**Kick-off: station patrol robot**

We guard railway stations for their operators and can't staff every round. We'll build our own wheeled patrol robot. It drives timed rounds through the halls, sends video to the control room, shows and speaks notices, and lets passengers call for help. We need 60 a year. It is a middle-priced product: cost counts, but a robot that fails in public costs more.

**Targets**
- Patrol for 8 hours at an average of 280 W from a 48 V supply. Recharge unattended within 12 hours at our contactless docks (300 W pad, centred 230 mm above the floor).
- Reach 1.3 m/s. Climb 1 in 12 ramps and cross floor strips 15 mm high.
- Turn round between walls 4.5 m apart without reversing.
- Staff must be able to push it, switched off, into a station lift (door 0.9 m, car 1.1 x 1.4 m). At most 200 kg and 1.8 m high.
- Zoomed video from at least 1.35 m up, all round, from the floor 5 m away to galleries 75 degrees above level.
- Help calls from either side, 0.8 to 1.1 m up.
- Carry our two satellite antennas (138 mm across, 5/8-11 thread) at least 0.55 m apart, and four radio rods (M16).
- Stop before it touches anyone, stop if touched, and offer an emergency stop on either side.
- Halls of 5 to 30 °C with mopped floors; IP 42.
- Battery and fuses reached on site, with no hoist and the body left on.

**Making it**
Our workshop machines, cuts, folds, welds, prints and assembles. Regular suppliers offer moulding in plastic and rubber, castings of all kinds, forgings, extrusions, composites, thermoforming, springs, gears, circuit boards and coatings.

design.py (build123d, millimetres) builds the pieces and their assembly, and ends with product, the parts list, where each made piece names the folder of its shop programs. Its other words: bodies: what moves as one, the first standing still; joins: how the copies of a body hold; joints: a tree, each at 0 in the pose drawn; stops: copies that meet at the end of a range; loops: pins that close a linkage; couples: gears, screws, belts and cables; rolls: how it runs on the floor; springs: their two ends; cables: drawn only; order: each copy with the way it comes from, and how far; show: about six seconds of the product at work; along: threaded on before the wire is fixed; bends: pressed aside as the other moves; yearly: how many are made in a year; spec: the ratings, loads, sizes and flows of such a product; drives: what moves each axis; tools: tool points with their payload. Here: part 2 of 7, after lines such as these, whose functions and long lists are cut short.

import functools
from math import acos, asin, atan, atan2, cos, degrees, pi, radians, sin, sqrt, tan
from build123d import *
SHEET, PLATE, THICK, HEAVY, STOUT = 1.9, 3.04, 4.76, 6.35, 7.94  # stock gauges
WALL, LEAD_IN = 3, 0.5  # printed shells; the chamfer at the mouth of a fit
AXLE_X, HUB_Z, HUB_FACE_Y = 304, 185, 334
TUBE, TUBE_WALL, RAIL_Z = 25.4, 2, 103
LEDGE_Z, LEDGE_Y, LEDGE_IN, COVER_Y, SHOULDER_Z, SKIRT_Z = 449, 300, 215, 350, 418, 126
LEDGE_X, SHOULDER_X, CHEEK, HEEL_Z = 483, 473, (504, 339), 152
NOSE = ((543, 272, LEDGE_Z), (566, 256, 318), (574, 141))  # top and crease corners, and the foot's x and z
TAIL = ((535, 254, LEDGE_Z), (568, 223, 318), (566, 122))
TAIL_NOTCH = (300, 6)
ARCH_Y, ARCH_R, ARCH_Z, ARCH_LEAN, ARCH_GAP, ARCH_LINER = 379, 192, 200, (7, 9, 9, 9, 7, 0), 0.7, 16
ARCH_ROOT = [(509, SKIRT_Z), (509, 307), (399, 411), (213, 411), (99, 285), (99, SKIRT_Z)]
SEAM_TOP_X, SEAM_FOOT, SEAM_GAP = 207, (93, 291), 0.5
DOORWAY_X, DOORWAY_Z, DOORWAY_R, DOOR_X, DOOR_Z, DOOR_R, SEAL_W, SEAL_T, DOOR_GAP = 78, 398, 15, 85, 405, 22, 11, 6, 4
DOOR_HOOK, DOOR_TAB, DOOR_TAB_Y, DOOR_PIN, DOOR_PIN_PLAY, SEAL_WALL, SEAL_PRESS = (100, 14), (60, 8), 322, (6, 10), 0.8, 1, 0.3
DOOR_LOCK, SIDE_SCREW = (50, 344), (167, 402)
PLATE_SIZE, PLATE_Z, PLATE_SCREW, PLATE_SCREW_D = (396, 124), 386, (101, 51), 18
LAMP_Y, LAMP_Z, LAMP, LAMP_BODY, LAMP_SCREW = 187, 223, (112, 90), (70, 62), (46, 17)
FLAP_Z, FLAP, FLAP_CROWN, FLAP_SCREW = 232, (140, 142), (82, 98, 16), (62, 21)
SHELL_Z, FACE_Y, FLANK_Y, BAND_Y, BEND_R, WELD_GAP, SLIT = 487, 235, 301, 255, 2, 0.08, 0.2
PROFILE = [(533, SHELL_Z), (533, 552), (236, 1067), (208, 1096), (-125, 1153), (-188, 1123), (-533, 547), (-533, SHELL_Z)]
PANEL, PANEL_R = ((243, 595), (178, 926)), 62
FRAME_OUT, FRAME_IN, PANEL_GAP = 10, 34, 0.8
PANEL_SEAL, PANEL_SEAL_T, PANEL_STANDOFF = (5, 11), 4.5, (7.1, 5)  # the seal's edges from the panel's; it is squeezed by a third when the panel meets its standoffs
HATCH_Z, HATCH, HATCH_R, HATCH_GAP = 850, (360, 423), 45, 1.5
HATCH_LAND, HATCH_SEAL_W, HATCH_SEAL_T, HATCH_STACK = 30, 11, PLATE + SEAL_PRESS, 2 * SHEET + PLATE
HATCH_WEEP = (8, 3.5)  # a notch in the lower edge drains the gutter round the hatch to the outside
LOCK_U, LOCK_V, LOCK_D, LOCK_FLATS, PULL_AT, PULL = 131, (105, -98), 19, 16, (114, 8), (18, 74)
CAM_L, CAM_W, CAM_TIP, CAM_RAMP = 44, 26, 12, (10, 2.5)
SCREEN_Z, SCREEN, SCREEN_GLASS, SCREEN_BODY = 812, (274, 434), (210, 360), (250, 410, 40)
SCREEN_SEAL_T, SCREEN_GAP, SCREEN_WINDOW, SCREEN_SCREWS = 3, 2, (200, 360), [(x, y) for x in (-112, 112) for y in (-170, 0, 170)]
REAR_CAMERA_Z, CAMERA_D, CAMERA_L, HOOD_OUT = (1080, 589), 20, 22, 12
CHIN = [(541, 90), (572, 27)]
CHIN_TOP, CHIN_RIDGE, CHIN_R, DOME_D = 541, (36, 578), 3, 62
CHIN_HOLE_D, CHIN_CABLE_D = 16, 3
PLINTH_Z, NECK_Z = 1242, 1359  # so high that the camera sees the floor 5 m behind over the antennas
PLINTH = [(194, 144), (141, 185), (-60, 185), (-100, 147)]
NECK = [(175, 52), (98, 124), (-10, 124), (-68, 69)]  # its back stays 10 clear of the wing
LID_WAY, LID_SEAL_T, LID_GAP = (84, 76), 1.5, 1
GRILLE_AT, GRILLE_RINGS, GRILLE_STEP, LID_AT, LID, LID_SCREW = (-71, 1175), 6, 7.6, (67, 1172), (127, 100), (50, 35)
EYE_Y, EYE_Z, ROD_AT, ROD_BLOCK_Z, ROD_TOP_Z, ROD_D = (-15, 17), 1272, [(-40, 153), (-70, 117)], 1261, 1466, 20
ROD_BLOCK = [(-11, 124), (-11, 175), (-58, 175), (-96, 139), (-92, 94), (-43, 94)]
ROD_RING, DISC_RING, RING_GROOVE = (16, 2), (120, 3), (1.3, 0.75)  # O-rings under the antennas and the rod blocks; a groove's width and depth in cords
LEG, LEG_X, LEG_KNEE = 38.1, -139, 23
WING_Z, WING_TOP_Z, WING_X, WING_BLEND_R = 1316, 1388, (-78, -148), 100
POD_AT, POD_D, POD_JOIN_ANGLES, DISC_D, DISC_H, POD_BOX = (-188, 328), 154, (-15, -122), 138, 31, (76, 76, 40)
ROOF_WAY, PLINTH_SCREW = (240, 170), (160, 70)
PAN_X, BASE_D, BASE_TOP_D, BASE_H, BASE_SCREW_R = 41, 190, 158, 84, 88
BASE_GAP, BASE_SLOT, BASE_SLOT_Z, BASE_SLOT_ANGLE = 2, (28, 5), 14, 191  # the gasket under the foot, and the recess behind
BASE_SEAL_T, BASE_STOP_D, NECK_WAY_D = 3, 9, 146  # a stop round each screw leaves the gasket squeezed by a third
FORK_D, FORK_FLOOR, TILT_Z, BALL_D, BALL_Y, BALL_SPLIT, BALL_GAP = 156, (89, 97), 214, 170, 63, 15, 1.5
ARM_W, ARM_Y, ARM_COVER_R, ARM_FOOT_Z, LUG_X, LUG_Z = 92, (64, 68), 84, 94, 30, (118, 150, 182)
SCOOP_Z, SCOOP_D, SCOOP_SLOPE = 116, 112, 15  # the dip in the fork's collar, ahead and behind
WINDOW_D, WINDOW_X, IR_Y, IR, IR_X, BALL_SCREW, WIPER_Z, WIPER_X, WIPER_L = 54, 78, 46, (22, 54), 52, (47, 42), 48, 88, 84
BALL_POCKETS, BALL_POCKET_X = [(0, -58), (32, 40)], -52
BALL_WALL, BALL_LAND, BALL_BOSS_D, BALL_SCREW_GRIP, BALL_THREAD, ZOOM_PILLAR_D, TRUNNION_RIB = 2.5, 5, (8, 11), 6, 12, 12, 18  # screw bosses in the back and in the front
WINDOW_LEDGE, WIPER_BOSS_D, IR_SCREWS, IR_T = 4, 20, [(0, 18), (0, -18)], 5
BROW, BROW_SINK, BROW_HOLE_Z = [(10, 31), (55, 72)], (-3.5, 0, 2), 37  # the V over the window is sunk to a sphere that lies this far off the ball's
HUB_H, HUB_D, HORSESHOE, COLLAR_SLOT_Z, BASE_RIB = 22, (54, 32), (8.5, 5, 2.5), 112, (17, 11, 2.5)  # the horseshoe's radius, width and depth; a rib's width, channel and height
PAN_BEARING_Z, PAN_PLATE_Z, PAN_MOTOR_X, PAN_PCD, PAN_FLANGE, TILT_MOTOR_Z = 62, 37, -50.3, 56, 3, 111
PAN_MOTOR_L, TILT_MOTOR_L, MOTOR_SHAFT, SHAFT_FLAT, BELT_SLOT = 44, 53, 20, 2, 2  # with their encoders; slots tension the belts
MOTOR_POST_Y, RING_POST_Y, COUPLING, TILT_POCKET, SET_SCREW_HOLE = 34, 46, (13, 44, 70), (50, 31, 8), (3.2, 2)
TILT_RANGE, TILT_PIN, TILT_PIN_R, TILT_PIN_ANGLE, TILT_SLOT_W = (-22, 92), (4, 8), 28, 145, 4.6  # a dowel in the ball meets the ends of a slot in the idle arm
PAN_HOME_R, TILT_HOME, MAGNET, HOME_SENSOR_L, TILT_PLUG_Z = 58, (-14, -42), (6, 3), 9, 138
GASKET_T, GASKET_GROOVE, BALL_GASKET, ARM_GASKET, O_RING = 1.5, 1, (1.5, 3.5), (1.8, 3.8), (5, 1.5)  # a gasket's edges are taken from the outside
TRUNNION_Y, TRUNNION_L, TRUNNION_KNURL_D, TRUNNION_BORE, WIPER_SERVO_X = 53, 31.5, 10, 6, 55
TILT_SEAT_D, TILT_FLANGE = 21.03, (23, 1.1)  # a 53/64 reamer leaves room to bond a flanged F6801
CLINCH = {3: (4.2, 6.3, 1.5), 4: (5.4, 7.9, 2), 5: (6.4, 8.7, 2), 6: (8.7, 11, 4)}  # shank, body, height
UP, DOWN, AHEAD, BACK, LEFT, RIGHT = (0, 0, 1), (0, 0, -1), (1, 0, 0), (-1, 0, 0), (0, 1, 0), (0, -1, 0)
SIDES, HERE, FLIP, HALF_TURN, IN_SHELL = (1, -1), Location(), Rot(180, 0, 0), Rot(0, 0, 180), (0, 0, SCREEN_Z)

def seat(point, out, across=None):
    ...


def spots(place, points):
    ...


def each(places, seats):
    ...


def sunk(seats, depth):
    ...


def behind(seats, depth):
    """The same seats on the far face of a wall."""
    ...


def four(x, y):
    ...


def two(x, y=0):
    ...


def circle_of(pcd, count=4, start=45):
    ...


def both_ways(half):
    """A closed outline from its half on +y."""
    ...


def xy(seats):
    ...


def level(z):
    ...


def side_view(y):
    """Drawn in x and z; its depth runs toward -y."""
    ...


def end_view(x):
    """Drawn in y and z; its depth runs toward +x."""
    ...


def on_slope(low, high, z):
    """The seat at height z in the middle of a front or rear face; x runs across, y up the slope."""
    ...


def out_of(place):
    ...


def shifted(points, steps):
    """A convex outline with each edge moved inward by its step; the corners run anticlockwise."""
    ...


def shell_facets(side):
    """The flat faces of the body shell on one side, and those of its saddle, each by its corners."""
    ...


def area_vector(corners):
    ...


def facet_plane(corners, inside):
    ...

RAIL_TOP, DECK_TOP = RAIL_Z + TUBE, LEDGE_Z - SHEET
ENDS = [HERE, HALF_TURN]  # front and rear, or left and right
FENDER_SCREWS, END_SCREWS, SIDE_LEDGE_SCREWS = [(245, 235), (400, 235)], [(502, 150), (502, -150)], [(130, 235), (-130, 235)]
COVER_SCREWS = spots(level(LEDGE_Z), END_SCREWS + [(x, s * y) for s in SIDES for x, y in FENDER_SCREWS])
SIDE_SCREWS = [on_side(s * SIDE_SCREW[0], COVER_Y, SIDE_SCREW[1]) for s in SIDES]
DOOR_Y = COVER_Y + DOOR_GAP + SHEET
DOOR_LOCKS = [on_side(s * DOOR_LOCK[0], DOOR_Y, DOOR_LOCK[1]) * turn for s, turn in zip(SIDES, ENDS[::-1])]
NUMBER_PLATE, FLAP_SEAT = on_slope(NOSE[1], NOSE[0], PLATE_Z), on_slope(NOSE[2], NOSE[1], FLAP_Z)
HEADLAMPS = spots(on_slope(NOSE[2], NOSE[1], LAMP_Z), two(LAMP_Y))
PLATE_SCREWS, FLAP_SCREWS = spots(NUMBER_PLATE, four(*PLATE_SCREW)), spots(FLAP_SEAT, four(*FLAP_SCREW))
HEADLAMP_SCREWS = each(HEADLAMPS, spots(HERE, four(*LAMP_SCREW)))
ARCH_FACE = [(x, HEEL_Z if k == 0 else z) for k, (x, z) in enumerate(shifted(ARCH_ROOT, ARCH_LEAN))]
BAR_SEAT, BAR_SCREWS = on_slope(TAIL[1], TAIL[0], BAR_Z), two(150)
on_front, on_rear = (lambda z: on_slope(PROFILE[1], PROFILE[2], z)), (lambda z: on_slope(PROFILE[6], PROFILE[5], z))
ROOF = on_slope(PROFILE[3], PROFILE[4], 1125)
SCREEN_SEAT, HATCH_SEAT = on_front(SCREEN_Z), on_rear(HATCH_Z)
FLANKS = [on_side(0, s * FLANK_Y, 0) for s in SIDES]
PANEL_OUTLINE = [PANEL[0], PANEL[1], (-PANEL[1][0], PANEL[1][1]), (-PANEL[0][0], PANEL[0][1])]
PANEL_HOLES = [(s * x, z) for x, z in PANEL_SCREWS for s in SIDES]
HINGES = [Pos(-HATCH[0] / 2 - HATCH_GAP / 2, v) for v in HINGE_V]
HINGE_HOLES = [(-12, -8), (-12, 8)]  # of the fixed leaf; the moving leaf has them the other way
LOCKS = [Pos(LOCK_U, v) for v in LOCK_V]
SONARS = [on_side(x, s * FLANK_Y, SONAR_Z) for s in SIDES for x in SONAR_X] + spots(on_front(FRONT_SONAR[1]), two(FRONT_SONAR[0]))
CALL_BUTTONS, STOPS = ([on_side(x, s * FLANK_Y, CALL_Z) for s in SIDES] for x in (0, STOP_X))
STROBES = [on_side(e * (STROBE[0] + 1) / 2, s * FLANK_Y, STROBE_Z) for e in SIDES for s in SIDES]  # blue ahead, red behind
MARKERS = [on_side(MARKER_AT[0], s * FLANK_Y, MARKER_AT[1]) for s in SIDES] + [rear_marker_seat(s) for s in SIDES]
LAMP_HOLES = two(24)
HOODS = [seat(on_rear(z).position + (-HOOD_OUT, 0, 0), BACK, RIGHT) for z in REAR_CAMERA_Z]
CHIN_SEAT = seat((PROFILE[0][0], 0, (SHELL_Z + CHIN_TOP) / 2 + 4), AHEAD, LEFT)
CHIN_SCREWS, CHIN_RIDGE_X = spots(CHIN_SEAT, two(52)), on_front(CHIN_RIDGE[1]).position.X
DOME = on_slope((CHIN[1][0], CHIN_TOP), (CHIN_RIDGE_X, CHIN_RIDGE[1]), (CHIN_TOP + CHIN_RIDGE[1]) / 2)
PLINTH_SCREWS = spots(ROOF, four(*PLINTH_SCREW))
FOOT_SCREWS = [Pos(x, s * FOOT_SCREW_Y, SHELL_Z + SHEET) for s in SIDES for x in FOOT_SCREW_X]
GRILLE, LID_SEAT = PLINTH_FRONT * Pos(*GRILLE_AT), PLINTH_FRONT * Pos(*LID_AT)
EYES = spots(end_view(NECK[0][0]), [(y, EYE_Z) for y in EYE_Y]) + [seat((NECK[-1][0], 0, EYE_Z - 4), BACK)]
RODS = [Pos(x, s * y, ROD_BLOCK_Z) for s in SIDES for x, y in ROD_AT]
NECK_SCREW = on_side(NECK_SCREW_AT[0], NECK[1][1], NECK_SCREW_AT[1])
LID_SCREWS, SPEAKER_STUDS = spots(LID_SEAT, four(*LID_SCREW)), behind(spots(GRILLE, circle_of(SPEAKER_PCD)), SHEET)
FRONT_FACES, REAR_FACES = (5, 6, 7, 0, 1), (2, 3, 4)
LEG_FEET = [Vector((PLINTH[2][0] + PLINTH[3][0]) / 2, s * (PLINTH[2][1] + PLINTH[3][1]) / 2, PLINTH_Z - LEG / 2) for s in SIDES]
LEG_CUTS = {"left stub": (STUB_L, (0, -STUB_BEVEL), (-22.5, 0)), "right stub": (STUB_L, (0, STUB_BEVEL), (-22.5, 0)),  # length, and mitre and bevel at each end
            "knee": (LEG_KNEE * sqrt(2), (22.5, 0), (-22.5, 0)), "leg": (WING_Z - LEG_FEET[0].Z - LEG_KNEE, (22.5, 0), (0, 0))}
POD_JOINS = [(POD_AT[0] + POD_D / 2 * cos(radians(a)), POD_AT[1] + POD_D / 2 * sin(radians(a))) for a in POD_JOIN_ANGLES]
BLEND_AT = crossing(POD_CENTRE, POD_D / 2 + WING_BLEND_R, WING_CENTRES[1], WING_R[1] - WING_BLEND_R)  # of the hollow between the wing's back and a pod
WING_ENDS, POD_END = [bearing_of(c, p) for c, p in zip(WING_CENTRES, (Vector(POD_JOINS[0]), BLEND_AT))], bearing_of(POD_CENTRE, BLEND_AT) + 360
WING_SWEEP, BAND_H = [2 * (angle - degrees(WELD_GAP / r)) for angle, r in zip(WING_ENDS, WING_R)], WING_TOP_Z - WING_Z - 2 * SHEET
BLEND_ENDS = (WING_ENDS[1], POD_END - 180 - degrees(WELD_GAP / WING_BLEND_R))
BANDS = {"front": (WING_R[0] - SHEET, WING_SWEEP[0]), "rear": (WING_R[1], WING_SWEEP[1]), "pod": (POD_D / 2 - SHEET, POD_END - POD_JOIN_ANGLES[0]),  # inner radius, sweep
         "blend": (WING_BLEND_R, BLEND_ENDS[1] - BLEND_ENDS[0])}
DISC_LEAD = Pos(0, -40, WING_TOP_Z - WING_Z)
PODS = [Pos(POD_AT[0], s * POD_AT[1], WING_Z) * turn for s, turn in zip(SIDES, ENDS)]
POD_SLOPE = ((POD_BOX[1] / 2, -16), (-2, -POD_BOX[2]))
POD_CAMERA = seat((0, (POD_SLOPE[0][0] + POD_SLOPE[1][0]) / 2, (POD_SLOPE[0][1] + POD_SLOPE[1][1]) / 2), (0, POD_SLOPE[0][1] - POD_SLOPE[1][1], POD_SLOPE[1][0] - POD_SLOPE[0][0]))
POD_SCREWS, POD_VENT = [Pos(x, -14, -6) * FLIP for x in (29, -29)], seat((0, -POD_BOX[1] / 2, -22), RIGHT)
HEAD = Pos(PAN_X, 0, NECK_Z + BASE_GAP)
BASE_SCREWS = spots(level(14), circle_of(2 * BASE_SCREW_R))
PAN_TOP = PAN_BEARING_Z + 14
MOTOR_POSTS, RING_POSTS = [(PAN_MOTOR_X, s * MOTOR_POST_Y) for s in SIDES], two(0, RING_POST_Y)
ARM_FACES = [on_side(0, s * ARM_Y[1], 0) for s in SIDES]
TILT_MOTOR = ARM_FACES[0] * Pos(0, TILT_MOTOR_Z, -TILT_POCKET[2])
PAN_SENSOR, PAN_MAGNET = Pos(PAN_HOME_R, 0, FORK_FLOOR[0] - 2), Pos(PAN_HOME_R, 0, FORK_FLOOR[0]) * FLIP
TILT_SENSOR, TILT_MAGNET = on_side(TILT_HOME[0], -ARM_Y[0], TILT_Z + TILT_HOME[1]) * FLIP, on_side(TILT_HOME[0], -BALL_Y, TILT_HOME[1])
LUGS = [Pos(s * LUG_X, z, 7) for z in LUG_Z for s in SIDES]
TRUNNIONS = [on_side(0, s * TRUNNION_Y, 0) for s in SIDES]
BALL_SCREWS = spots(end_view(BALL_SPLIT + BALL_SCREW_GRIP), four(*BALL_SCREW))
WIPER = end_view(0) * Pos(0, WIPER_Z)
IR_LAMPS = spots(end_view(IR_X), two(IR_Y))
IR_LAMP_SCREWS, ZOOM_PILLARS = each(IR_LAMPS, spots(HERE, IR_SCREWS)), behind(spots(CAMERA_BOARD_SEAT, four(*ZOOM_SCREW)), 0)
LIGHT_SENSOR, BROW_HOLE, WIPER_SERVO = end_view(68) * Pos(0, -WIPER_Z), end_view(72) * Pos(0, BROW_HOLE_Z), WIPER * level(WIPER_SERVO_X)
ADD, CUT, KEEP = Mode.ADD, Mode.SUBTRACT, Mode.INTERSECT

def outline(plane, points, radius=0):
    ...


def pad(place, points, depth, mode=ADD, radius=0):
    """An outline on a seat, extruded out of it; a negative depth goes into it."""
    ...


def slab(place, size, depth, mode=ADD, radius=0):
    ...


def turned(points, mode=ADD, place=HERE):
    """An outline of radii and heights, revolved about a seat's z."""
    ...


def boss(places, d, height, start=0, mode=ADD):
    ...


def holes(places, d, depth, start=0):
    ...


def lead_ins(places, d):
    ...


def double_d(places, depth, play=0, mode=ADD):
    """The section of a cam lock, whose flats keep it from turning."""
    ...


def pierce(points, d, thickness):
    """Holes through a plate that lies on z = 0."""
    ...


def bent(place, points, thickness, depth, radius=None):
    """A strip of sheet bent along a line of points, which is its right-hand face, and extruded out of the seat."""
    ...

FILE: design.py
def folded(facets, folds, inside, gap=WELD_GAP, relief=0):
    """One sheet: the facets that the folds name, with a bend at each fold, a weld gap where they meet another facet, and gap at their free edges."""
    planes = {name: facet_plane(corners, inside) for name, corners in facets.items()}
    angle = lambda a, b: acos(min(planes[a].z_dir.dot(planes[b].z_dir), 1))
    outside = lambda a, b: SHEET if min(planes[a].to_local_coords(c).Z for c in facets[b]) < -1e-6 else 0  # of the bend; nothing in a valley
    sides = lambda corners: list(zip(corners, corners[1:] + corners[:1]))
    on = lambda p, a, b: (p - a).length + (p - b).length < (b - a).length + 1e-7
    meets = lambda name, a, b: any(on(a, p, q) and on(b, p, q) or on(p, a, b) and on(q, a, b) for p, q in sides(facets[name]))
    own, solids, tangents = dict.fromkeys(n for fold in folds for n in fold), [], {}
    for name in own:
        plane, corners = planes[name], facets[name][::1 if area_vector(facets[name]).dot(planes[name].z_dir) > 0 else -1]
        bends_to = lambda n: (name, n) in folds or (n, name) in folds
        others = [max((n for n in facets if n != name and meets(n, a, b)), key=bends_to, default=None) for a, b in sides(corners)]
        steps = [gap if n is None else (outside(name, n) + BEND_R * bends_to(n)) * tan(angle(name, n) / 2) + (0 if bends_to(n) else SLIT if n in own else WELD_GAP) for n in others]
        trimmed = [plane.from_local_coords(p) for p in shifted([tuple(plane.to_local_coords(c))[:2] for c in corners], steps)]
        solids.append(Solid.extrude(Face(Wire.make_polygon(trimmed)), -plane.z_dir * SHEET))
        tangents.update({(name, n): ends for n, ends in zip(others, sides(trimmed))})
    for a, b in folds:
        normal, origin, way = planes[a].z_dir, tangents[a, b][0], planes[a].z_dir.cross(planes[b].z_dir).normalized()
        _, first, last, _ = sorted((p - origin).dot(way) for p in tangents[a, b] + tangents[b, a])
        start, end = origin + way * (first + relief), origin + way * (last - relief)
        edge = Face(Wire.make_polygon([start, end, end - normal * SHEET, start - normal * SHEET]))
        solids.append(Solid.revolve(edge, degrees(angle(a, b)), Axis(start + normal * (-BEND_R - SHEET if outside(a, b) else BEND_R), way)))
    return solids[0].fuse(*solids[1:])


def in_a_row(*names):
    return list(zip(names, names[1:]))


def mirrored(part):
    with BuildPart() as other:
        add(part)
        mirror(about=Plane.XZ, mode=Mode.REPLACE)
    return other.part


# ---- Body shell: folded aluminium, welded at the edges, filled and painted
def make_saddle():
    with BuildPart() as saddle:
        right = {f"right {name}": corners for name, corners in shell_facets(-1).items() if "face" not in name}
        add(folded(shell_facets(1) | right, in_a_row(*(f"face {k}" for k in range(7))), IN_SHELL, gap=0))
        slab(SCREEN_SEAT, (SCREEN_BODY[0] + 2, SCREEN_BODY[1] + 2), -SHEET, CUT, 3)
        slab(HATCH_SEAT, (HATCH[0] + 2 * HATCH_GAP, HATCH[1] + 2 * HATCH_GAP), -SHEET, CUT, HATCH_R + HATCH_GAP)
        hatch_weep(HATCH_SEAT, -SHEET)
        holes([h for hinge in HINGES for h in spots(HATCH_SEAT * hinge, HINGE_HOLES)], 4.5, SHEET)
        holes(SONARS[4:], 22.3, SHEET)
        holes([on_rear(z) for z in REAR_CAMERA_Z], CAMERA_D + 7, SHEET)
        holes([CHIN_SEAT], CHIN_HOLE_D, SHEET)
        holes(CHIN_SCREWS, 4.5, SHEET)
        slab(ROOF, ROOF_WAY, -SHEET, CUT, 30)  # cable way to the plinth
        holes(PLINTH_SCREWS, 5.5, SHEET)
    return saddle.part


@functools.cache
def make_left_flank():
    folds = [("flank", f"chamfer {k}") for k in range(5)] + [("flank", "foot"), ("chamfer 0", "front corner"), ("chamfer 4", "rear corner")]
    lamps = (STROBES + MARKERS)[::2]
    with BuildPart() as part:
        add(folded(shell_facets(1), folds, IN_SHELL, gap=0, relief=0.35))  # corner reliefs
        pad(FLANKS[0], shifted(PANEL_OUTLINE, -PANEL_GAP), -SHEET, CUT, PANEL_R + PANEL_GAP)
        holes(SONARS[:2], 22.3, SHEET)
        holes(CALL_BUTTONS[:1] + STOPS[:1], 22.3, SHEET)
        holes(lamps, 10, SHEET)
        holes(each(lamps, spots(HERE, LAMP_HOLES)), 4.5, SHEET)
        holes(FOOT_SCREWS[:3], 6.6, SHEET)
    return part.part


def make_right_flank():
    return mirrored(make_left_flank())


def make_flank_panel():
    with BuildPart() as panel:
        pad(HERE, PANEL_OUTLINE, SHEET, radius=PANEL_R)
        pierce(PANEL_HOLES, 4.5, SHEET)
    return panel.part


def panel_outline(inset, thickness, mode=ADD):
    pad(HERE, shifted(PANEL_OUTLINE, inset), thickness, mode, PANEL_R - inset)


def make_panel_spacer():  # sets the seal's height
    with BuildPart() as spacer:
        panel_outline(-FRAME_OUT, PLATE)
        panel_outline(-PANEL_GAP, PLATE, CUT)
    return spacer.part


def panel_seal():
    with BuildPart() as seal:
        panel_outline(PANEL_SEAL[0], PANEL_SEAL_T)
        panel_outline(PANEL_SEAL[1], PANEL_SEAL_T, CUT)
    return seal.part


def make_panel_frame():
    with BuildPart() as frame:
        panel_outline(-FRAME_OUT, SHEET)
        panel_outline(FRAME_IN, SHEET, CUT)
        pierce(PANEL_HOLES, PANEL_STANDOFF[0], SHEET)
    return frame.part


def make_hatch():
    with BuildPart() as hatch:
        slab(HERE, HATCH, SHEET, radius=HATCH_R)
        slab(Pos(*PULL_AT), PULL, SHEET, CUT, 3)
        double_d(LOCKS, SHEET, 0.3, CUT)
        holes([h for hinge in HINGES for h in spots(level(SHEET) * hinge * HALF_TURN, HINGE_HOLES)], 4.5, SHEET)
    return hatch.part


def hatch_outline(inset, thickness, mode=ADD):
    slab(HERE, (HATCH[0] - 2 * inset, HATCH[1] - 2 * inset), thickness, mode, HATCH_R - inset)


def hatch_ring(inset, thickness):
    with BuildPart() as frame:
        slab(HERE, (HATCH[0] + 48, HATCH[1] + 28), thickness, radius=HATCH_R + 14)
        hatch_outline(inset, thickness, CUT)
        pierce(xy(each(HINGES, spots(HERE, HINGE_HOLES))), 4.5, thickness)
    return frame.part


def hatch_weep(place, depth):
    slab(place * Pos(0, -HATCH[1] / 2 - HATCH_GAP), (HATCH_WEEP[0], 2 * HATCH_WEEP[1]), depth, CUT, 2)


def make_hatch_spacer():  # sets the seal's height
    with BuildPart() as spacer:
        add(hatch_ring(-HATCH_GAP, PLATE))
        hatch_weep(HERE, PLATE)
    return spacer.part


def make_hatch_frame():
    return hatch_ring(HATCH_LAND, SHEET)


def make_hatch_seal():  # a hollow sponge profile 4.5 high, drawn as the shut hatch squeezes it
    with BuildPart() as seal:
        hatch_outline(HATCH_LAND - HATCH_SEAL_W, HATCH_SEAL_T)
        hatch_outline(HATCH_LAND, HATCH_SEAL_T, CUT)
        with BuildPart(mode=CUT):
            hatch_outline(HATCH_LAND - HATCH_SEAL_W + SEAL_WALL, HATCH_SEAL_T - SEAL_WALL)
            hatch_outline(HATCH_LAND - SEAL_WALL, HATCH_SEAL_T, CUT)
            hatch_outline(0, SEAL_WALL, CUT)
    return seal.part


def make_screen_seal():
    with BuildPart() as seal:
        slab(HERE, (SCREEN[0] - 2, SCREEN[1] - 2), SCREEN_SEAL_T, radius=5)
        slab(HERE, (SCREEN_BODY[0] + 2, SCREEN_BODY[1] + 2), SCREEN_SEAL_T, CUT, 3)
    return seal.part


def make_pull():
    with BuildPart() as pull:
        slab(HERE, (PULL[0] + 14, PULL[1] + 14), -2, radius=6)
        slab(HERE, (PULL[0] + 4, PULL[1] + 4), -16, radius=5)
        slab(HERE, PULL, -14, CUT, 3)
    return pull.part


def make_cam():
    with BuildPart() as cam:
        bent(side_view(CAM_W / 2), [(-11, -PLATE), (CAM_L, -PLATE), (CAM_L, CAM_TIP)], PLATE, CAM_W, 4)
        for s in SIDES:  # ramps draw the door onto its seal
            pad(end_view(CAM_L), [(s * (CAM_W / 2 - CAM_RAMP[0]), CAM_TIP), (s * CAM_W / 2, CAM_TIP), (s * CAM_W / 2, CAM_TIP - CAM_RAMP[1])], -PLATE, CUT)
        slab(HERE, (8.3, 8.3), -PLATE, CUT, 0.5)
    return cam.part


def make_screen_bracket():  # a tray whose four walls stand behind the seal
    back, x, y, edge = -SCREEN_BODY[2], SCREEN[0] / 2 - 4, SCREEN[1] / 2 - 4, PLATE + 4
    section = lambda half: [(-half, -SHEET), (-half, back - PLATE), (half, back - PLATE), (half, -SHEET)]
    with BuildPart() as bracket:
        bent(side_view(y - edge), section(x), PLATE, 2 * (y - edge), 4)
        bent(end_view(edge - x), section(y), PLATE, 2 * (x - edge), 4)
        slab(level(back), SCREEN_WINDOW, -PLATE, CUT, 15)
        holes(spots(level(back), SCREEN_SCREWS), 4.5, PLATE)
    return bracket.part


def make_chin():
    (root_x, root_y), (tip_x, tip_y) = CHIN
    skin_x = PROFILE[0][0]
    with BuildPart() as chin:
        pad(level(SHELL_Z), both_ways([(tip_x, tip_y), (root_x, root_y), (skin_x - 20, root_y)]), CHIN_RIDGE[1] - SHELL_Z)
        slab(DOME, (400, 400), 100, CUT)
        for s in SIDES:
            corner, ridge, tip = Vector(root_x, s * root_y, CHIN_TOP), Vector(CHIN_RIDGE_X, s * CHIN_RIDGE[0], CHIN_RIDGE[1]), Vector(tip_x, s * tip_y, CHIN_TOP)
            slab(seat(corner, (corner - tip).cross(ridge - tip) * s), (400, 400), 100, CUT)
        fillet([edge for edge in chin.edges() if edge.bounding_box().max.X > skin_x and edge.center().Z > SHELL_Z + CHIN_R], CHIN_R)
        pad(side_view(FACE_Y), PROFILE, 2 * FACE_Y, CUT)
        slab(CHIN_SEAT, (64, 34), 28, CUT, 6)
        holes([DOME], 22.3, 12)
        holes([Pos(skin_x + 7, 0, CHIN_TOP + 12)], 11, 24)  # cable way
        for y in (-14, 0, 14):  # microphone slots
            slab(CHIN_SEAT * Pos(y, -2), (3.5, 36), 45, CUT, 1.5)
        boss(CHIN_SCREWS, 3.2, 13, mode=CUT)
    return chin.part


def make_camera_hood():
    face = HOODS[0].inverse() * on_rear(REAR_CAMERA_Z[0])
    with BuildPart() as hood:
        turned([(0, 0), (15, 0), (17, -2), (24, -34), (0, -34)])
        slab(face, (100, 120), -60, CUT)
        holes([HERE], CAMERA_D + 0.2, 34)
    return hood.part


# ---- Lower covers: folded aluminium, welded into a front and a rear half, filled and painted
def cover_facets(end):
    """The flat faces of a cover half at its end and on +y, each by its corners."""
    side, flare = (lambda x, z: Vector(x, COVER_Y, z)), (lambda x, z: Vector(x, ARCH_Y - SHEET + ARCH_GAP - WELD_GAP, z))
    top, crease, ledge, shoulder, cheek, root = Vector(end[0]), Vector(end[1]), Vector(LEDGE_X, LEDGE_Y, LEDGE_Z), side(SHOULDER_X, SHOULDER_Z), side(*CHEEK), side(*ARCH_ROOT[1])
    heel = cheek + (root - cheek) * ((HEEL_Z - cheek.Z) / (root.Z - cheek.Z))
    normal, foot = (cheek - crease).cross(heel - crease), Vector(end[2][0], 0, end[2][1])
    foot += (0, (crease - foot).dot(normal) / normal.Y, 0)
    across = lambda p, q: [p, q, Vector(q.X, -q.Y, q.Z), Vector(p.X, -p.Y, p.Z)]
    at_seam = lambda p: Vector(SEAM_TOP_X, p.Y, p.Z)
    seam, rim = [(DOORWAY_X, SKIRT_Z), (DOORWAY_X, SEAM_FOOT[1]), SEAM_FOOT, (SEAM_TOP_X, SHOULDER_Z - 7)], Vector(LEDGE_X, LEDGE_IN, LEDGE_Z)
    return {"end ledge": across(ledge, top), "upper": across(top, crease), "lower": across(crease, foot),
            "brow": [top, ledge, crease], "cheek": [ledge, cheek, crease], "temple": [ledge, shoulder, cheek], "jaw": [crease, cheek, heel, foot], "heel": [root, flare(*ARCH_FACE[0]), heel],
            "ledge": [at_seam(rim), rim, ledge, at_seam(ledge)], "shoulder": [at_seam(ledge), ledge, shoulder, at_seam(shoulder)],
            "wall": [at_seam(shoulder), shoulder, cheek, root, *(side(*p) for p in ARCH_FACE[1:] + seam)],
            "arch 0": [root, flare(*ARCH_FACE[1]), flare(*ARCH_FACE[0])],
            **{f"arch {k}": [side(*ARCH_ROOT[k]), side(*ARCH_ROOT[k + 1]), flare(*ARCH_FACE[k + 1]), flare(*ARCH_FACE[k])] for k in range(1, 5)}}


def cover_sheet(end, folds, gap=WELD_GAP):
    left = cover_facets(end)
    right = {f"right {name}": [Vector(p.X, -p.Y, p.Z) for p in left[name]] for name in ("brow", "jaw", "ledge")}
    add(folded(left | right, folds, (AXLE_X, LEDGE_IN, ARCH_Z + 50), gap))


def make_nose():
    with BuildPart() as nose:
        cover_sheet(NOSE, in_a_row("end ledge", "upper", "lower"))
        holes(COVER_SCREWS[:2], 4.5, SHEET)
        holes(PLATE_SCREWS, CLINCH[4][0], SHEET)
        holes(FLAP_SCREWS + HEADLAMP_SCREWS, CLINCH[3][0], SHEET)
        for lamp in HEADLAMPS:
            slab(lamp, (LAMP_BODY[0] + 1, LAMP_BODY[1] + 1), -SHEET, CUT, 8)
        slab(FLAP_SEAT, FLAP_CROWN[:2], -SHEET, CUT, 6)
    return nose.part


def make_tail():
    with BuildPart() as tail:
        cover_sheet(TAIL, in_a_row("end ledge", "upper", "lower"))
        holes(COVER_SCREWS[:2], 4.5, SHEET)
        holes(spots(BAR_SEAT, BAR_SCREWS), 4.5, SHEET)
        holes([BAR_SEAT], 10, SHEET)
        slab(on_slope(TAIL[2], TAIL[1], TAIL[2][1]), (TAIL_NOTCH[0], 2 * TAIL_NOTCH[1]), -SHEET, CUT, 2)
    return tail.part


def corner_sheet(end):
    with BuildPart() as corner:
        cover_sheet(end, in_a_row("brow", "cheek", "jaw", "heel"))
    return corner.part


def make_front_left_corner():
    return corner_sheet(NOSE)


def make_front_right_corner():
    return mirrored(corner_sheet(NOSE))


def make_rear_right_corner():
    return corner_sheet(TAIL)


def make_rear_left_corner():
    return mirrored(corner_sheet(TAIL))


def make_left_hand_fender():
    with BuildPart() as fender:
        cover_sheet(NOSE, in_a_row("ledge", "shoulder", "wall", "temple"))
        holes(spots(level(LEDGE_Z), FENDER_SCREWS), 4.5, SHEET)
    return fender.part


def make_right_hand_fender():
    return mirrored(make_left_hand_fender())


def make_left_hand_arch():
    with BuildPart() as arch:
        cover_sheet(NOSE, in_a_row(*(f"arch {k}" for k in range(5))), ARCH_GAP)
    return arch.part


def make_right_hand_arch():
    return mirrored(make_left_hand_arch())


def make_arch_face():
    with BuildPart() as face:
        pad(HERE, [(ARCH_FACE[0][0], HEEL_Z + 3), *ARCH_FACE[1:], (AXLE_X, SKIRT_Z), (AXLE_X, HEEL_Z + 3)], SHEET)
        pierce([(AXLE_X, ARCH_Z)], 2 * ARCH_R, SHEET)
        slab(Pos(AXLE_X, ARCH_Z / 2), (2 * ARCH_R, ARCH_Z), SHEET, CUT)
    return face.part


def rolled_band(radius, sweep, height):
    """A strip of sheet, rolled to this inner radius."""
    with BuildPart() as band:
        revolve(outline(Plane.XZ, [(radius + x + SHEET / 2, z + height / 2) for x, z in four(SHEET / 2, height / 2)]), Axis.Z, sweep)
    return band.part


def make_arch_liner():
    return rolled_band(ARCH_R, 180, ARCH_LINER)


def make_fender_tab():  # takes the side panel's screw
    x, z = SIDE_SCREW
    with BuildPart() as tab:
        pad(HERE, [(x - 10, z + 9), (x - 10, z - 46), (x + 3, z - 46), (x + 52, z + 9)], SHEET, radius=3)
        pierce([SIDE_SCREW], CLINCH[4][0], SHEET)
    return tab.part


def doorway(x, z, radius, y, depth, mode=ADD):
    """The door's outline, round at the top, on the left side."""
    with BuildSketch(Plane(side_view(y))) as shape:
        Polygon((x, SKIRT_Z - 2), (x, z), (-x, z), (-x, SKIRT_Z - 2), align=None)
        fillet(shape.vertices().group_by(Axis.Y)[-1], radius)
    extrude(shape.sketch, depth, dir=RIGHT, mode=mode)


@functools.cache
def make_left_side_panel():
    top, (foot_x, foot_z) = SEAM_TOP_X - SEAM_GAP, (SEAM_FOOT[0] - SEAM_GAP, SEAM_FOOT[1] + SEAM_GAP)
    with BuildPart() as panel:
        bent(end_view(-top), [(COVER_Y, foot_z), (COVER_Y, SHOULDER_Z), (LEDGE_Y, LEDGE_Z), (LEDGE_IN, LEDGE_Z)], SHEET, 2 * top, BEND_R)
        for s in SIDES:
            pad(side_view(COVER_Y), [(s * foot_x, foot_z), (s * top, SHOULDER_Z - 7), (s * top, foot_z)], SHEET, CUT)
        doorway(DOORWAY_X, DOORWAY_Z, DOORWAY_R, COVER_Y, SHEET, CUT)
        holes(spots(level(LEDGE_Z), SIDE_LEDGE_SCREWS), 4.5, SHEET)
        holes(SIDE_SCREWS, 4.5, SHEET)
    return panel.part


def make_right_side_panel():
    return mirrored(make_left_side_panel())


def make_door():
    with BuildPart() as door:
        doorway(DOOR_X, DOOR_Z, DOOR_R, DOOR_Y, SHEET)
        slab(side_view(DOOR_Y) * Pos(0, SKIRT_Z - 4), (2 * DOOR_X, 8), SHEET, CUT)
        double_d(DOOR_LOCKS, -SHEET, 0.3, CUT)
    return door.part


def make_door_hook():  # stands on the battery tray, with its tongue in a slot
    (w, h), (tongue, drop), sill = DOOR_HOOK, DOOR_TAB, RAIL_TOP + SHEET
    with BuildPart() as hook:
        bent(end_view(-w / 2), [(DOOR_Y - SHEET, sill), (DOOR_Y - SHEET, sill + h), (DOOR_TAB_Y, sill + h), (DOOR_TAB_Y, sill - drop)], SHEET, w, BEND_R)
        for s in SIDES:
            pad(side_view(DOOR_TAB_Y), [(s * tongue / 2, sill), (s * w, sill), (s * w, sill - drop), (s * (tongue / 2 - 3), sill - drop), (s * tongue / 2, sill - drop / 2)], -SHEET, CUT)
    return hook.part


def make_door_seal():  # a hollow sponge profile, open at its feet; drawn as the shut door squeezes it
    fitted = DOOR_GAP + SEAL_PRESS
    with BuildPart() as seal:
        doorway(DOOR_X + SEAL_W, DOOR_Z + SEAL_W - 1, DOOR_R + SEAL_W, COVER_Y + SEAL_T, SEAL_T)
        doorway(DOOR_X + SEAM_GAP, DOOR_Z + SEAM_GAP, DOOR_R + SEAM_GAP, COVER_Y + SEAL_T, SEAL_T - fitted, CUT)
        doorway(DOORWAY_X, DOORWAY_Z, DOORWAY_R, COVER_Y + SEAL_T, SEAL_T, CUT)
        with BuildPart(mode=CUT):
            doorway(DOOR_X + SEAL_W - SEAL_WALL, DOOR_Z + SEAL_W - 1 - SEAL_WALL, DOOR_R + SEAL_W - SEAL_WALL, COVER_Y + fitted - SEAL_WALL, fitted - 2 * SEAL_WALL)
            doorway(DOORWAY_X + SEAL_WALL, DOORWAY_Z + SEAL_WALL, DOORWAY_R + SEAL_WALL, COVER_Y + SEAL_T, SEAL_T, CUT)
        slab(side_view(COVER_Y + SEAL_T) * Pos(0, SKIRT_Z - 4), (300, 8), SEAL_T, CUT)
    return seal.part


def make_number_plate():
    with BuildPart() as plate:
        slab(HERE, PLATE_SIZE, SHEET, radius=9)
        pierce(four(*PLATE_SCREW), 4.5, SHEET)
    return plate.part


def make_flap():
    w, h, crown = FLAP_CROWN
    with BuildPart() as flap:
        slab(HERE, FLAP, WALL, radius=10)
        loft([outline(Plane.XY.offset(z), four(w / 2 + grow, h / 2 + grow)) for z, grow in ((WALL, 9), (crown, 0))])
        slab(HERE, (w - 4, h - 4), crown - WALL, CUT, 4)
        pierce(four(*FLAP_SCREW), 3.4, WALL)
    return flap.part


# ---- Plinth and antenna wing: one weldment of aluminium sheet and tube, filled and painted
def wall_sheet(plan, floor, top, faces):
    """Some upright faces of an octagon, counted anticlockwise from the front left one, standing on the plane floor."""
    corners, floor = both_ways(plan), Plane(floor)
    foot = lambda x, y: Vector(x, y, floor.origin.Z - (x - floor.origin.X) * floor.z_dir.X / floor.z_dir.Z)
    gap = WELD_GAP + SHEET * abs(floor.z_dir.X) * (faces == FRONT_FACES)
    facets = {k: [foot(*a), foot(*b), Vector(*b, top + gap - WELD_GAP), Vector(*a, top + gap - WELD_GAP)] for k, (a, b) in enumerate(zip(corners, corners[1:] + corners[:1]))}
    add(folded(facets, in_a_row(*faces), (PAN_X, 0, top), gap))


def make_plinth_front():
    with BuildPart() as wall:
        wall_sheet(PLINTH, ROOF * level(SHEET), PLINTH_Z - PLATE, FRONT_FACES)
        slab(LID_SEAT, LID_WAY, -SHEET, CUT, 8)
        holes(LID_SCREWS, CLINCH[3][0], SHEET)
        holes([GRILLE] + [h for k in range(1, GRILLE_RINGS + 1) for h in spots(GRILLE, circle_of(2 * k * GRILLE_STEP, 3 + 4 * k, 90))], 3, SHEET)
    return wall.part


def make_plinth_rear():
    with BuildPart() as wall:
        wall_sheet(PLINTH, ROOF * level(SHEET), PLINTH_Z - PLATE, REAR_FACES)
        for s, foot in zip(SIDES, LEG_FEET):  # cable ways
            slab(seat(foot, (PLINTH[3][1] - PLINTH[2][1], s * (PLINTH[2][0] - PLINTH[3][0]), 0), UP), (18, 26), -SHEET, CUT, 6)
    return wall.part


def make_plinth_foot():
    roof = Plane(ROOF)
    with BuildPart() as foot:
        pad(HERE, [(y, (x - roof.origin.X) / roof.y_dir.X) for x, y in both_ways(PLINTH)], SHEET, radius=BEND_R + SHEET)
        slab(HERE, (ROOF_WAY[0] + 30, ROOF_WAY[1] + 30), SHEET, CUT, 30)
        pierce(four(*PLINTH_SCREW), CLINCH[5][0], SHEET)
    return foot.part


def make_plinth_top():
    with BuildPart() as top:
        pad(HERE, both_ways(PLINTH), PLATE, radius=BEND_R + SHEET)
        pad(HERE, shifted(both_ways(NECK), 8), PLATE, CUT, 10)
        pierce(xy(RODS), 16.4, PLATE)
    return top.part


def make_neck_front():
    with BuildPart() as wall:
        wall_sheet(NECK, level(PLINTH_Z), NECK_Z - HEAVY, FRONT_FACES)
        holes(EYES[:2], CAMERA_D + 0.3, SHEET)
        holes([NECK_SCREW], CLINCH[3][0], SHEET)
    return wall.part


def make_neck_rear():
    with BuildPart() as wall:
        wall_sheet(NECK, level(PLINTH_Z), NECK_Z - HEAVY, REAR_FACES)
        holes(EYES[2:], CAMERA_D + 0.3, SHEET)
    return wall.part


def make_neck_top():
    with BuildPart() as top:
        pad(HERE, both_ways(NECK), HEAVY, radius=BEND_R + SHEET)
        pierce([(PAN_X, 0)], NECK_WAY_D, HEAVY)
        pierce(xy(each([HEAD], BASE_SCREWS)), 5, HEAVY)  # M5
    return top.part


def make_plinth_lid():
    with BuildPart() as lid:
        slab(HERE, LID, SHEET, radius=4)
        pierce(four(*LID_SCREW), 3.4, SHEET)
    return lid.part


def make_plinth_lid_seal():
    with BuildPart() as seal:
        slab(HERE, (LID[0] - 4, LID[1] - 4), LID_SEAL_T, radius=4)
        slab(HERE, LID_WAY, LID_SEAL_T, CUT, 8)
        pierce(four(*LID_SCREW), 3.4, LID_SEAL_T)
    return seal.part


def make_rod_block():
    height, (bore, cord) = ROD_BLOCK_Z - PLINTH_Z, ROD_RING
    with BuildPart() as block:
        pad(HERE, ROD_BLOCK, height, radius=2)
        pierce(ROD_AT, 16.4, height)
        holes(spots(level(height), ROD_AT) + behind(spots(HERE, ROD_AT), 0), bore + 2 * RING_GROOVE[0] * cord, RING_GROOVE[1] * cord)
    return block.part


def leg_tube(length, start, end):
    """Square tube along x; each end is cut at a mitre about z and a bevel about y."""
    with BuildPart() as tube:
        slab(end_view(-LEG), (LEG, LEG), length + 2 * LEG, radius=1)
        slab(end_view(-LEG), (LEG - 2 * TUBE_WALL, LEG - 2 * TUBE_WALL), length + 2 * LEG, CUT)
        for x, way, (mitre, bevel) in ((0, -1, start), (length, 1, end)):
            slab(seat((x, 0, 0), Vector(1, -tan(radians(mitre)), -tan(radians(bevel))) * way), (200, 200), 100, CUT)
    return tube.part


def make_left_stub():
    return leg_tube(*LEG_CUTS["left stub"])


def make_right_stub():
    return leg_tube(*LEG_CUTS["right stub"])


def make_knee():
    return leg_tube(*LEG_CUTS["knee"])


def make_leg():
    return leg_tube(*LEG_CUTS["leg"])


def make_wing_front():
    return rolled_band(*BANDS["front"], BAND_H)


def make_wing_rear():
    return rolled_band(*BANDS["rear"], BAND_H)


def make_pod_band():
    return rolled_band(*BANDS["pod"], BAND_H)


def make_wing_blend():
    return rolled_band(*BANDS["blend"], BAND_H)

def wing_plate():
    on_blend = lambda angle: BLEND_AT + Vector(WING_BLEND_R, 0).rotate(Axis.Z, angle)
    blend = [on_blend(angle) for angle in (WING_ENDS[1], sum(BLEND_ENDS) / 2, POD_END - 180)]
    with BuildSketch() as plan:
        with BuildLine():
            for (x, y), middle in zip((POD_JOINS[0], (blend[0].X, blend[0].Y)), WING_X):
                ThreePointArc((x, -y), (middle, 0), (x, y))
            for s in SIDES:
                ThreePointArc((POD_JOINS[0][0], s * POD_JOINS[0][1]), (POD_AT[0], s * (POD_AT[1] + POD_D / 2)), (blend[2].X, s * blend[2].Y))
                ThreePointArc(*[(p.X, s * p.Y) for p in blend])
        make_face()
    extrude(plan.sketch, SHEET, dir=UP)


def make_wing_top():
    with BuildPart() as top:
        wing_plate()
        pierce(xy(PODS), 16.4, SHEET)
        pierce(xy(each(PODS, [DISC_LEAD])), 16, SHEET)
    return top.part


def make_wing_floor():
    with BuildPart() as floor:
        wing_plate()
        pierce([(LEG_X, foot.Y) for foot in LEG_FEET], 26, SHEET)
        pierce(xy(each(PODS, POD_SCREWS)), CLINCH[4][0], SHEET)
        for pod in xy(PODS):
            slab(Pos(*pod), (42, 64), SHEET, CUT, 6)
    return floor.part


def make_pod_box():
    w, l, h = POD_BOX
    section = [(-l / 2, 0), (-l / 2, -h), POD_SLOPE[1], POD_SLOPE[0], (l / 2, 0)]
    with BuildPart() as box:
        pad(end_view(-w / 2), section, w)
        fillet(box.edges().filter_by(Axis.Z), 6)
        pad(end_view(-22), shifted(section, [WALL] * 4 + [0]), 44, CUT)
        holes([POD_CAMERA], CAMERA_D + 0.2, WALL + 1)
        holes([POD_VENT], 5, WALL)
        boss(POD_SCREWS, 8, h, mode=CUT)
        holes(POD_SCREWS, 4.5, 6)
    return box.part


# ---- Camera head: printed shells on turned bearing parts
def make_head_base():
    r, top, (rib, channel, proud) = BASE_D / 2, BASE_TOP_D / 2, BASE_RIB
    posts, foot, shoulder = spots(level(PAN_PLATE_Z + PLATE), MOTOR_POSTS + RING_POSTS), (r - 3, 10), (top, BASE_H - 4)
    with BuildPart() as base:
        turned([(0, 0), (r, 0), (r, 7), foot, shoulder, (top, BASE_H), (0, BASE_H)])
        for turn in (Rot(0, 0, 45 + 90 * k) for k in range(4)):  # a rib with a channel over each screw
            pad(turn * side_view(rib / 2), [(top - 4, 7), (foot[0] + proud - 0.5, 7), (foot[0] + proud - 0.5, foot[1]), (top + proud, shoulder[1]), (top - 4, BASE_H - 1)], rib)
            pad(turn * side_view(channel / 2), [(foot[0] - 2, 14), (r + 5, 14), (r + 5, BASE_H), (top - 1.5, BASE_H)], channel, CUT)
        with BuildPart(mode=CUT):
            turned([(0, 0), (r - 6, 0), (top - WALL, PAN_TOP), (0, PAN_TOP)])
            boss(BASE_SCREWS, 22, PAN_TOP, -14, CUT)
            boss(posts, 10, 40, mode=CUT)
            turned([(33.15, PAN_TOP), (33.15, PAN_TOP - 2), (33.65, PAN_TOP - 2.5), (37, PAN_TOP - 2.5), (37, PAN_TOP)], CUT)  # centres the pan housing
        turned([(FORK_D / 2 - x, z) for x, z in ((12, BASE_H), (9, BASE_H), (9, FORK_FLOOR[0] - 1), (12, FORK_FLOOR[0] - 1))])  # a dam behind the fork's skirt
        boss(BASE_SCREWS, channel - 0.5, BASE_H, mode=CUT)
        boss(BASE_SCREWS, BASE_STOP_D, -BASE_GAP, -14)
        holes(BASE_SCREWS, 5.5, 14 + BASE_GAP)
        slab(Rot(0, 0, BASE_SLOT_ANGLE) * on_slope(foot, shoulder, BASE_SLOT_Z) * level(-WALL / 2), BASE_SLOT, WALL, CUT, 2)
        boss(posts, 2.6, 12, mode=CUT)
        boss(spots(level(PAN_TOP), circle_of(PAN_PCD)), 2.2, 7, mode=CUT)
        holes([level(BASE_H)], 33, BASE_H - PAN_TOP)
        holes([level(BASE_H)], 51, 2.5)
        holes([PAN_SENSOR], MAGNET[0] + 0.2, 14)
    return base.part


def make_head_seal():
    with BuildPart() as seal:
        boss([HERE], BASE_D, BASE_SEAL_T)
        pierce([(0, 0)], NECK_WAY_D + 4, BASE_SEAL_T)
        pierce(xy(BASE_SCREWS), BASE_STOP_D + 0.5, BASE_SEAL_T)
    return seal.part


def tombstone(place, width, foot, depth, mode=ADD):
    """The outline of a fork arm: straight sides, round about the tilt axis."""
    with BuildSketch(Plane(place)) as arm:
        with Locations((0, TILT_Z)):
            Circle(width / 2)
            Rectangle(width, TILT_Z - foot, align=(Align.CENTER, Align.MAX))
    extrude(arm.sketch, depth, dir=out_of(place), mode=mode)


def arm_gasket(place, spare, depth):
    """Runs round a fork arm under its cover, and is open at the foot to drain."""
    with BuildPart() as gasket:
        tombstone(place, ARM_W - 2 * (ARM_GASKET[0] - spare), ARM_FOOT_Z + 2 - spare, depth)
        tombstone(place, ARM_W - 2 * (ARM_GASKET[1] + spare), ARM_FOOT_Z, depth, CUT)
    return gasket.part


def make_arm_seal():
    return arm_gasket(HERE, 0, GASKET_T)


def arc_slot(place, radius, start, sweep, width, depth):
    with BuildSketch(Plane(place)) as slot:
        SlotArc(Edge.make_circle(radius, start_angle=start, end_angle=start + sweep), width)
    extrude(slot.sketch, -depth, dir=out_of(place), mode=CUT)


def ball_room(radius, half_width, mode):
    """A sphere about the tilt axis, cut flat at both sides."""
    with BuildSketch(Plane.XY) as section:
        Circle(radius)
        Rectangle(radius, 2 * half_width, align=(Align.MIN, Align.CENTER), mode=KEEP)
    revolve(section.sketch.rotate(Axis.Y, 90), Axis.Y, mode=mode)


def make_fork():
    r, (floor, deck), rim = FORK_D / 2, FORK_FLOOR, 166
    scoops = [turn * Pos(r, 0, SCOOP_Z) * Rot(0, SCOOP_SLOPE, 0) * end_view(0) * Pos(0, SCOOP_D / 2) for turn in ENDS]
    collar_slots, axis = spots(level(COLLAR_SLOT_Z), circle_of(FORK_D - 4)), [face * Pos(0, TILT_Z) for face in ARM_FACES]
    pocket, spare = TILT_MOTOR * level(TILT_POCKET[2]), degrees((TILT_SLOT_W - TILT_PIN[0]) / 2 / TILT_PIN_R)
    with BuildPart() as cradle:
        ball_room(BALL_D / 2 + BALL_GAP, ARM_Y[0], ADD)
    with BuildPart() as room:
        boss([level(deck)], FORK_D - 2 * WALL, rim - WALL - deck)
        slab(HERE, (FORK_D, 2 * ARM_Y[0]), rim, KEEP)
        with Locations(level(TILT_Z)):
            Sphere(BALL_D / 2 + BALL_GAP + WALL, mode=CUT)
        holes(scoops, SCOOP_D + 2 * WALL, r, 10)
        boss(collar_slots, 13, rim, -WALL, CUT)
        slab(pocket, (TILT_POCKET[0] + 6, TILT_POCKET[1] + 6), -TILT_POCKET[2] - 7, CUT)
    with BuildPart() as fork:
        turned([(0, floor), (r - 8, floor), (r - 8, BASE_H + 1), (r, BASE_H + 1), (r, deck), (r - 1, deck + 2), (r - 1, rim), (0, rim)])
        holes(scoops, SCOOP_D, r, 10)
        for face in ARM_FACES:
            slab(face * Pos(0, ARM_FOOT_Z + 100), (FORK_D, 200), 20, CUT)
            tombstone(face, ARM_W, ARM_FOOT_Z, ARM_Y[0] - ARM_Y[1])
        add(level(TILT_Z) * cradle.part, mode=CUT)
        add(room.part, mode=CUT)
        for face in ARM_FACES:
            add(arm_gasket(face, 0.3, -GASKET_GROOVE), mode=CUT)
        boss(axis, 28, 2 - TILT_FLANGE[1])
        holes(axis, TILT_SEAT_D, 12, 2)
        lead_ins(sunk(axis, TILT_FLANGE[1] - 2), TILT_SEAT_D)
        arc_slot(axis[1], TILT_PIN_R, TILT_PIN_ANGLE + TILT_RANGE[0] + spare, TILT_RANGE[1] - TILT_RANGE[0] - 2 * spare, TILT_SLOT_W, 5)
        lugs = each(ARM_FACES, [lug * level(-7) for lug in LUGS])
        boss(lugs, 7, 3)
        holes(lugs, 1.7, 6, 3)
        slab(pocket, TILT_POCKET[:2], -TILT_POCKET[2], CUT, 2)
        slab(TILT_MOTOR, (29, 28 + BELT_SLOT), -TILT_MOTOR_L - 0.5, CUT, 1)
        holes(spots(TILT_MOTOR, two(20)), 1.7, 6)
        holes([TILT_SENSOR], MAGNET[0] + 0.2, 5)
        holes([PAN_MAGNET], MAGNET[0] + 0.2, MAGNET[1])
        slab(ARM_FACES[1] * Pos(0, TILT_MOTOR_Z), (24, 24), -5, CUT, 6)  # cable way
        holes([level(deck)], 12, deck - floor)
        boss(spots(level(floor), circle_of(PAN_PCD - 12)), 2.2, deck - floor, mode=CUT)
        boss(collar_slots, 8, rim, mode=CUT)
    return fork.part


def make_arm_cover():
    def crown(radius, mode):
        with BuildSketch(Plane.XY) as section:
            with Locations((0, TILT_Z)):
                Circle(radius)
                Rectangle(2 * radius, TILT_Z, align=(Align.CENTER, Align.MAX))
            Rectangle(radius, 2 * TILT_Z, align=(Align.MIN, Align.MIN), mode=KEEP)
        revolve(section.sketch.moved(level(-ARM_Y[1])), Axis((0, 0, -ARM_Y[1]), LEFT), mode=mode)
    hub, high = Pos(0, TILT_Z), ARM_COVER_R - ARM_Y[1]
    with BuildPart() as room:
        tombstone(HERE, ARM_W - 10, ARM_FOOT_Z + 2, high)
        crown(ARM_COVER_R - 2, KEEP)
        boss(LUGS, 9, 10, -4, CUT)
        turned([(0, high - 6), (HUB_D[0] / 2 - 3.5, high - 6), (HUB_D[0] / 2 - 3.5, high - 4.5), (HUB_D[1] / 2 - 3, HUB_H - 4.5), (0, HUB_H - 4.5)], place=hub)  # for the tilt wheel's hub
    with BuildPart() as cover:
        tombstone(HERE, ARM_W, ARM_FOOT_Z + 0.3, high + 1)
        crown(ARM_COVER_R, KEEP)
        turned([(0, high - 5), (HUB_D[0] / 2, high - 5), (HUB_D[1] / 2, HUB_H), (0, HUB_H)], place=hub)
        arc_slot(hub * level(HUB_H), HORSESHOE[0], -45, 270, *HORSESHOE[1:])
        for lug in LUGS:
            slab(lug * Pos(4 if lug.position.X > 0 else -4, 0, -7), (22, 12), 12, radius=4)
        add(room.part, mode=CUT)
        boss(LUGS, 7.4, -4, -4, CUT)
        boss(LUGS, 5.4, 10, mode=CUT)
        holes(LUGS, 2.5, 5)
    return cover.part


def ball_rim(place, edges, depth, mode=ADD):
    """A band of the ball's joint face, between two distances from its outside."""
    radius = sqrt(BALL_D ** 2 / 4 - BALL_SPLIT ** 2)
    with BuildSketch(Plane(place)) as band:
        for inset, way in zip(edges, (ADD, CUT)):
            with BuildSketch(mode=way):
                Circle(radius - inset)
                Rectangle(2 * (BALL_Y - inset), 2 * BALL_D, mode=KEEP)
    extrude(band.sketch, depth, dir=out_of(place), mode=mode)


def brow(grow, radius):
    """Cuts the V over the window down to a sphere."""
    corners = [(s * y, z) for s in SIDES for y, z in BROW[::s]]
    with BuildPart() as hollow:
        pad(end_view(BALL_SPLIT + 15), shifted(corners, -grow), BALL_D / 2)
        with Locations(BROW_SINK):
            Sphere(radius, mode=CUT)
    add(hollow.part, mode=CUT)


def ball_half(side):
    """The front or the back; its ribs and bosses run out toward the joint, so that the wax leaves its die."""
    with BuildPart() as shell:
        ball_room(BALL_D / 2, BALL_Y, ADD)
        with BuildPart(mode=CUT):
            ball_room(BALL_D / 2 - BALL_WALL, BALL_Y - BALL_WALL, ADD)
            ball_rim(end_view(-BALL_D / 2), (-BALL_LAND, BALL_LAND), BALL_D, CUT)
            boss(BALL_SCREWS, BALL_BOSS_D[side > 0], 200, -120, CUT)
            if side > 0:
                brow(BALL_WALL, BALL_D / 2 - BALL_WALL)
                slab(end_view(WINDOW_X - WINDOW_LEDGE), (100, 100), 20, CUT)
                boss([WIPER_SERVO], WIPER_BOSS_D, 40, mode=CUT)
                boss(sunk([BROW_HOLE], BALL_WALL) + sunk([LIGHT_SENSOR], 8), 10, 30, mode=CUT)
                for lamp in IR_LAMPS:
                    slab(lamp * level(-BALL_WALL), (IR[0] + 2 * BALL_WALL, IR[1] + 2 * BALL_WALL), 40, CUT, 10)
            else:
                for trunnion in TRUNNIONS:
                    slab(trunnion, (BALL_D, TRUNNION_RIB), BALL_Y - TRUNNION_Y, CUT)
                boss(spots(end_view(BALL_POCKET_X + BALL_WALL), BALL_POCKETS), 12, -40, mode=CUT)
                holes(ZOOM_PILLARS, ZOOM_PILLAR_D, 60)
        slab(end_view(BALL_SPLIT), (200, 200), side * 120, KEEP)
    return shell.part


def ball_front_casting():  # its small inside fillets aren't drawn
    with BuildPart() as casting:
        add(ball_half(1))
        brow(0, BALL_D / 2)
        boss([BROW_HOLE], 3, 10, mode=CUT)
        boss([WIPER], 14, 24, 60)
        boss([end_view(WINDOW_X)], WINDOW_D + 0.3, 10, mode=CUT)
        holes([end_view(WINDOW_X)], WINDOW_D - 2 * WINDOW_LEDGE, WINDOW_LEDGE + 2)
        for lamp in IR_LAMPS:
            slab(lamp, IR, 40, CUT, 9)
    return casting.part


def make_ball_front():
    with BuildPart() as front:
        add(ball_front_casting())
        holes(IR_LAMPS, 6, BALL_WALL + 1)
        holes(IR_LAMP_SCREWS, 3.4, BALL_WALL + 1)
        boss([WIPER_SERVO], 5.3, 40, mode=CUT)
        boss([WIPER_SERVO], O_RING[0] + 1.6 * O_RING[1], 2, mode=CUT)
        holes([LIGHT_SENSOR], 6.2, 20, 10)
        boss(BALL_SCREWS, 7, 60, mode=CUT)
        holes(BALL_SCREWS, 3.4, BALL_SCREW_GRIP)
    return front.part


def ball_back_casting():  # its small inside fillets aren't drawn
    with BuildPart() as casting:
        add(ball_half(-1))
        holes(spots(end_view(BALL_POCKET_X), BALL_POCKETS), 7, 40)
        ball_rim(end_view(BALL_SPLIT), (BALL_GASKET[0] - 0.3, BALL_GASKET[1] + 0.3), -GASKET_GROOVE, CUT)
    return casting.part
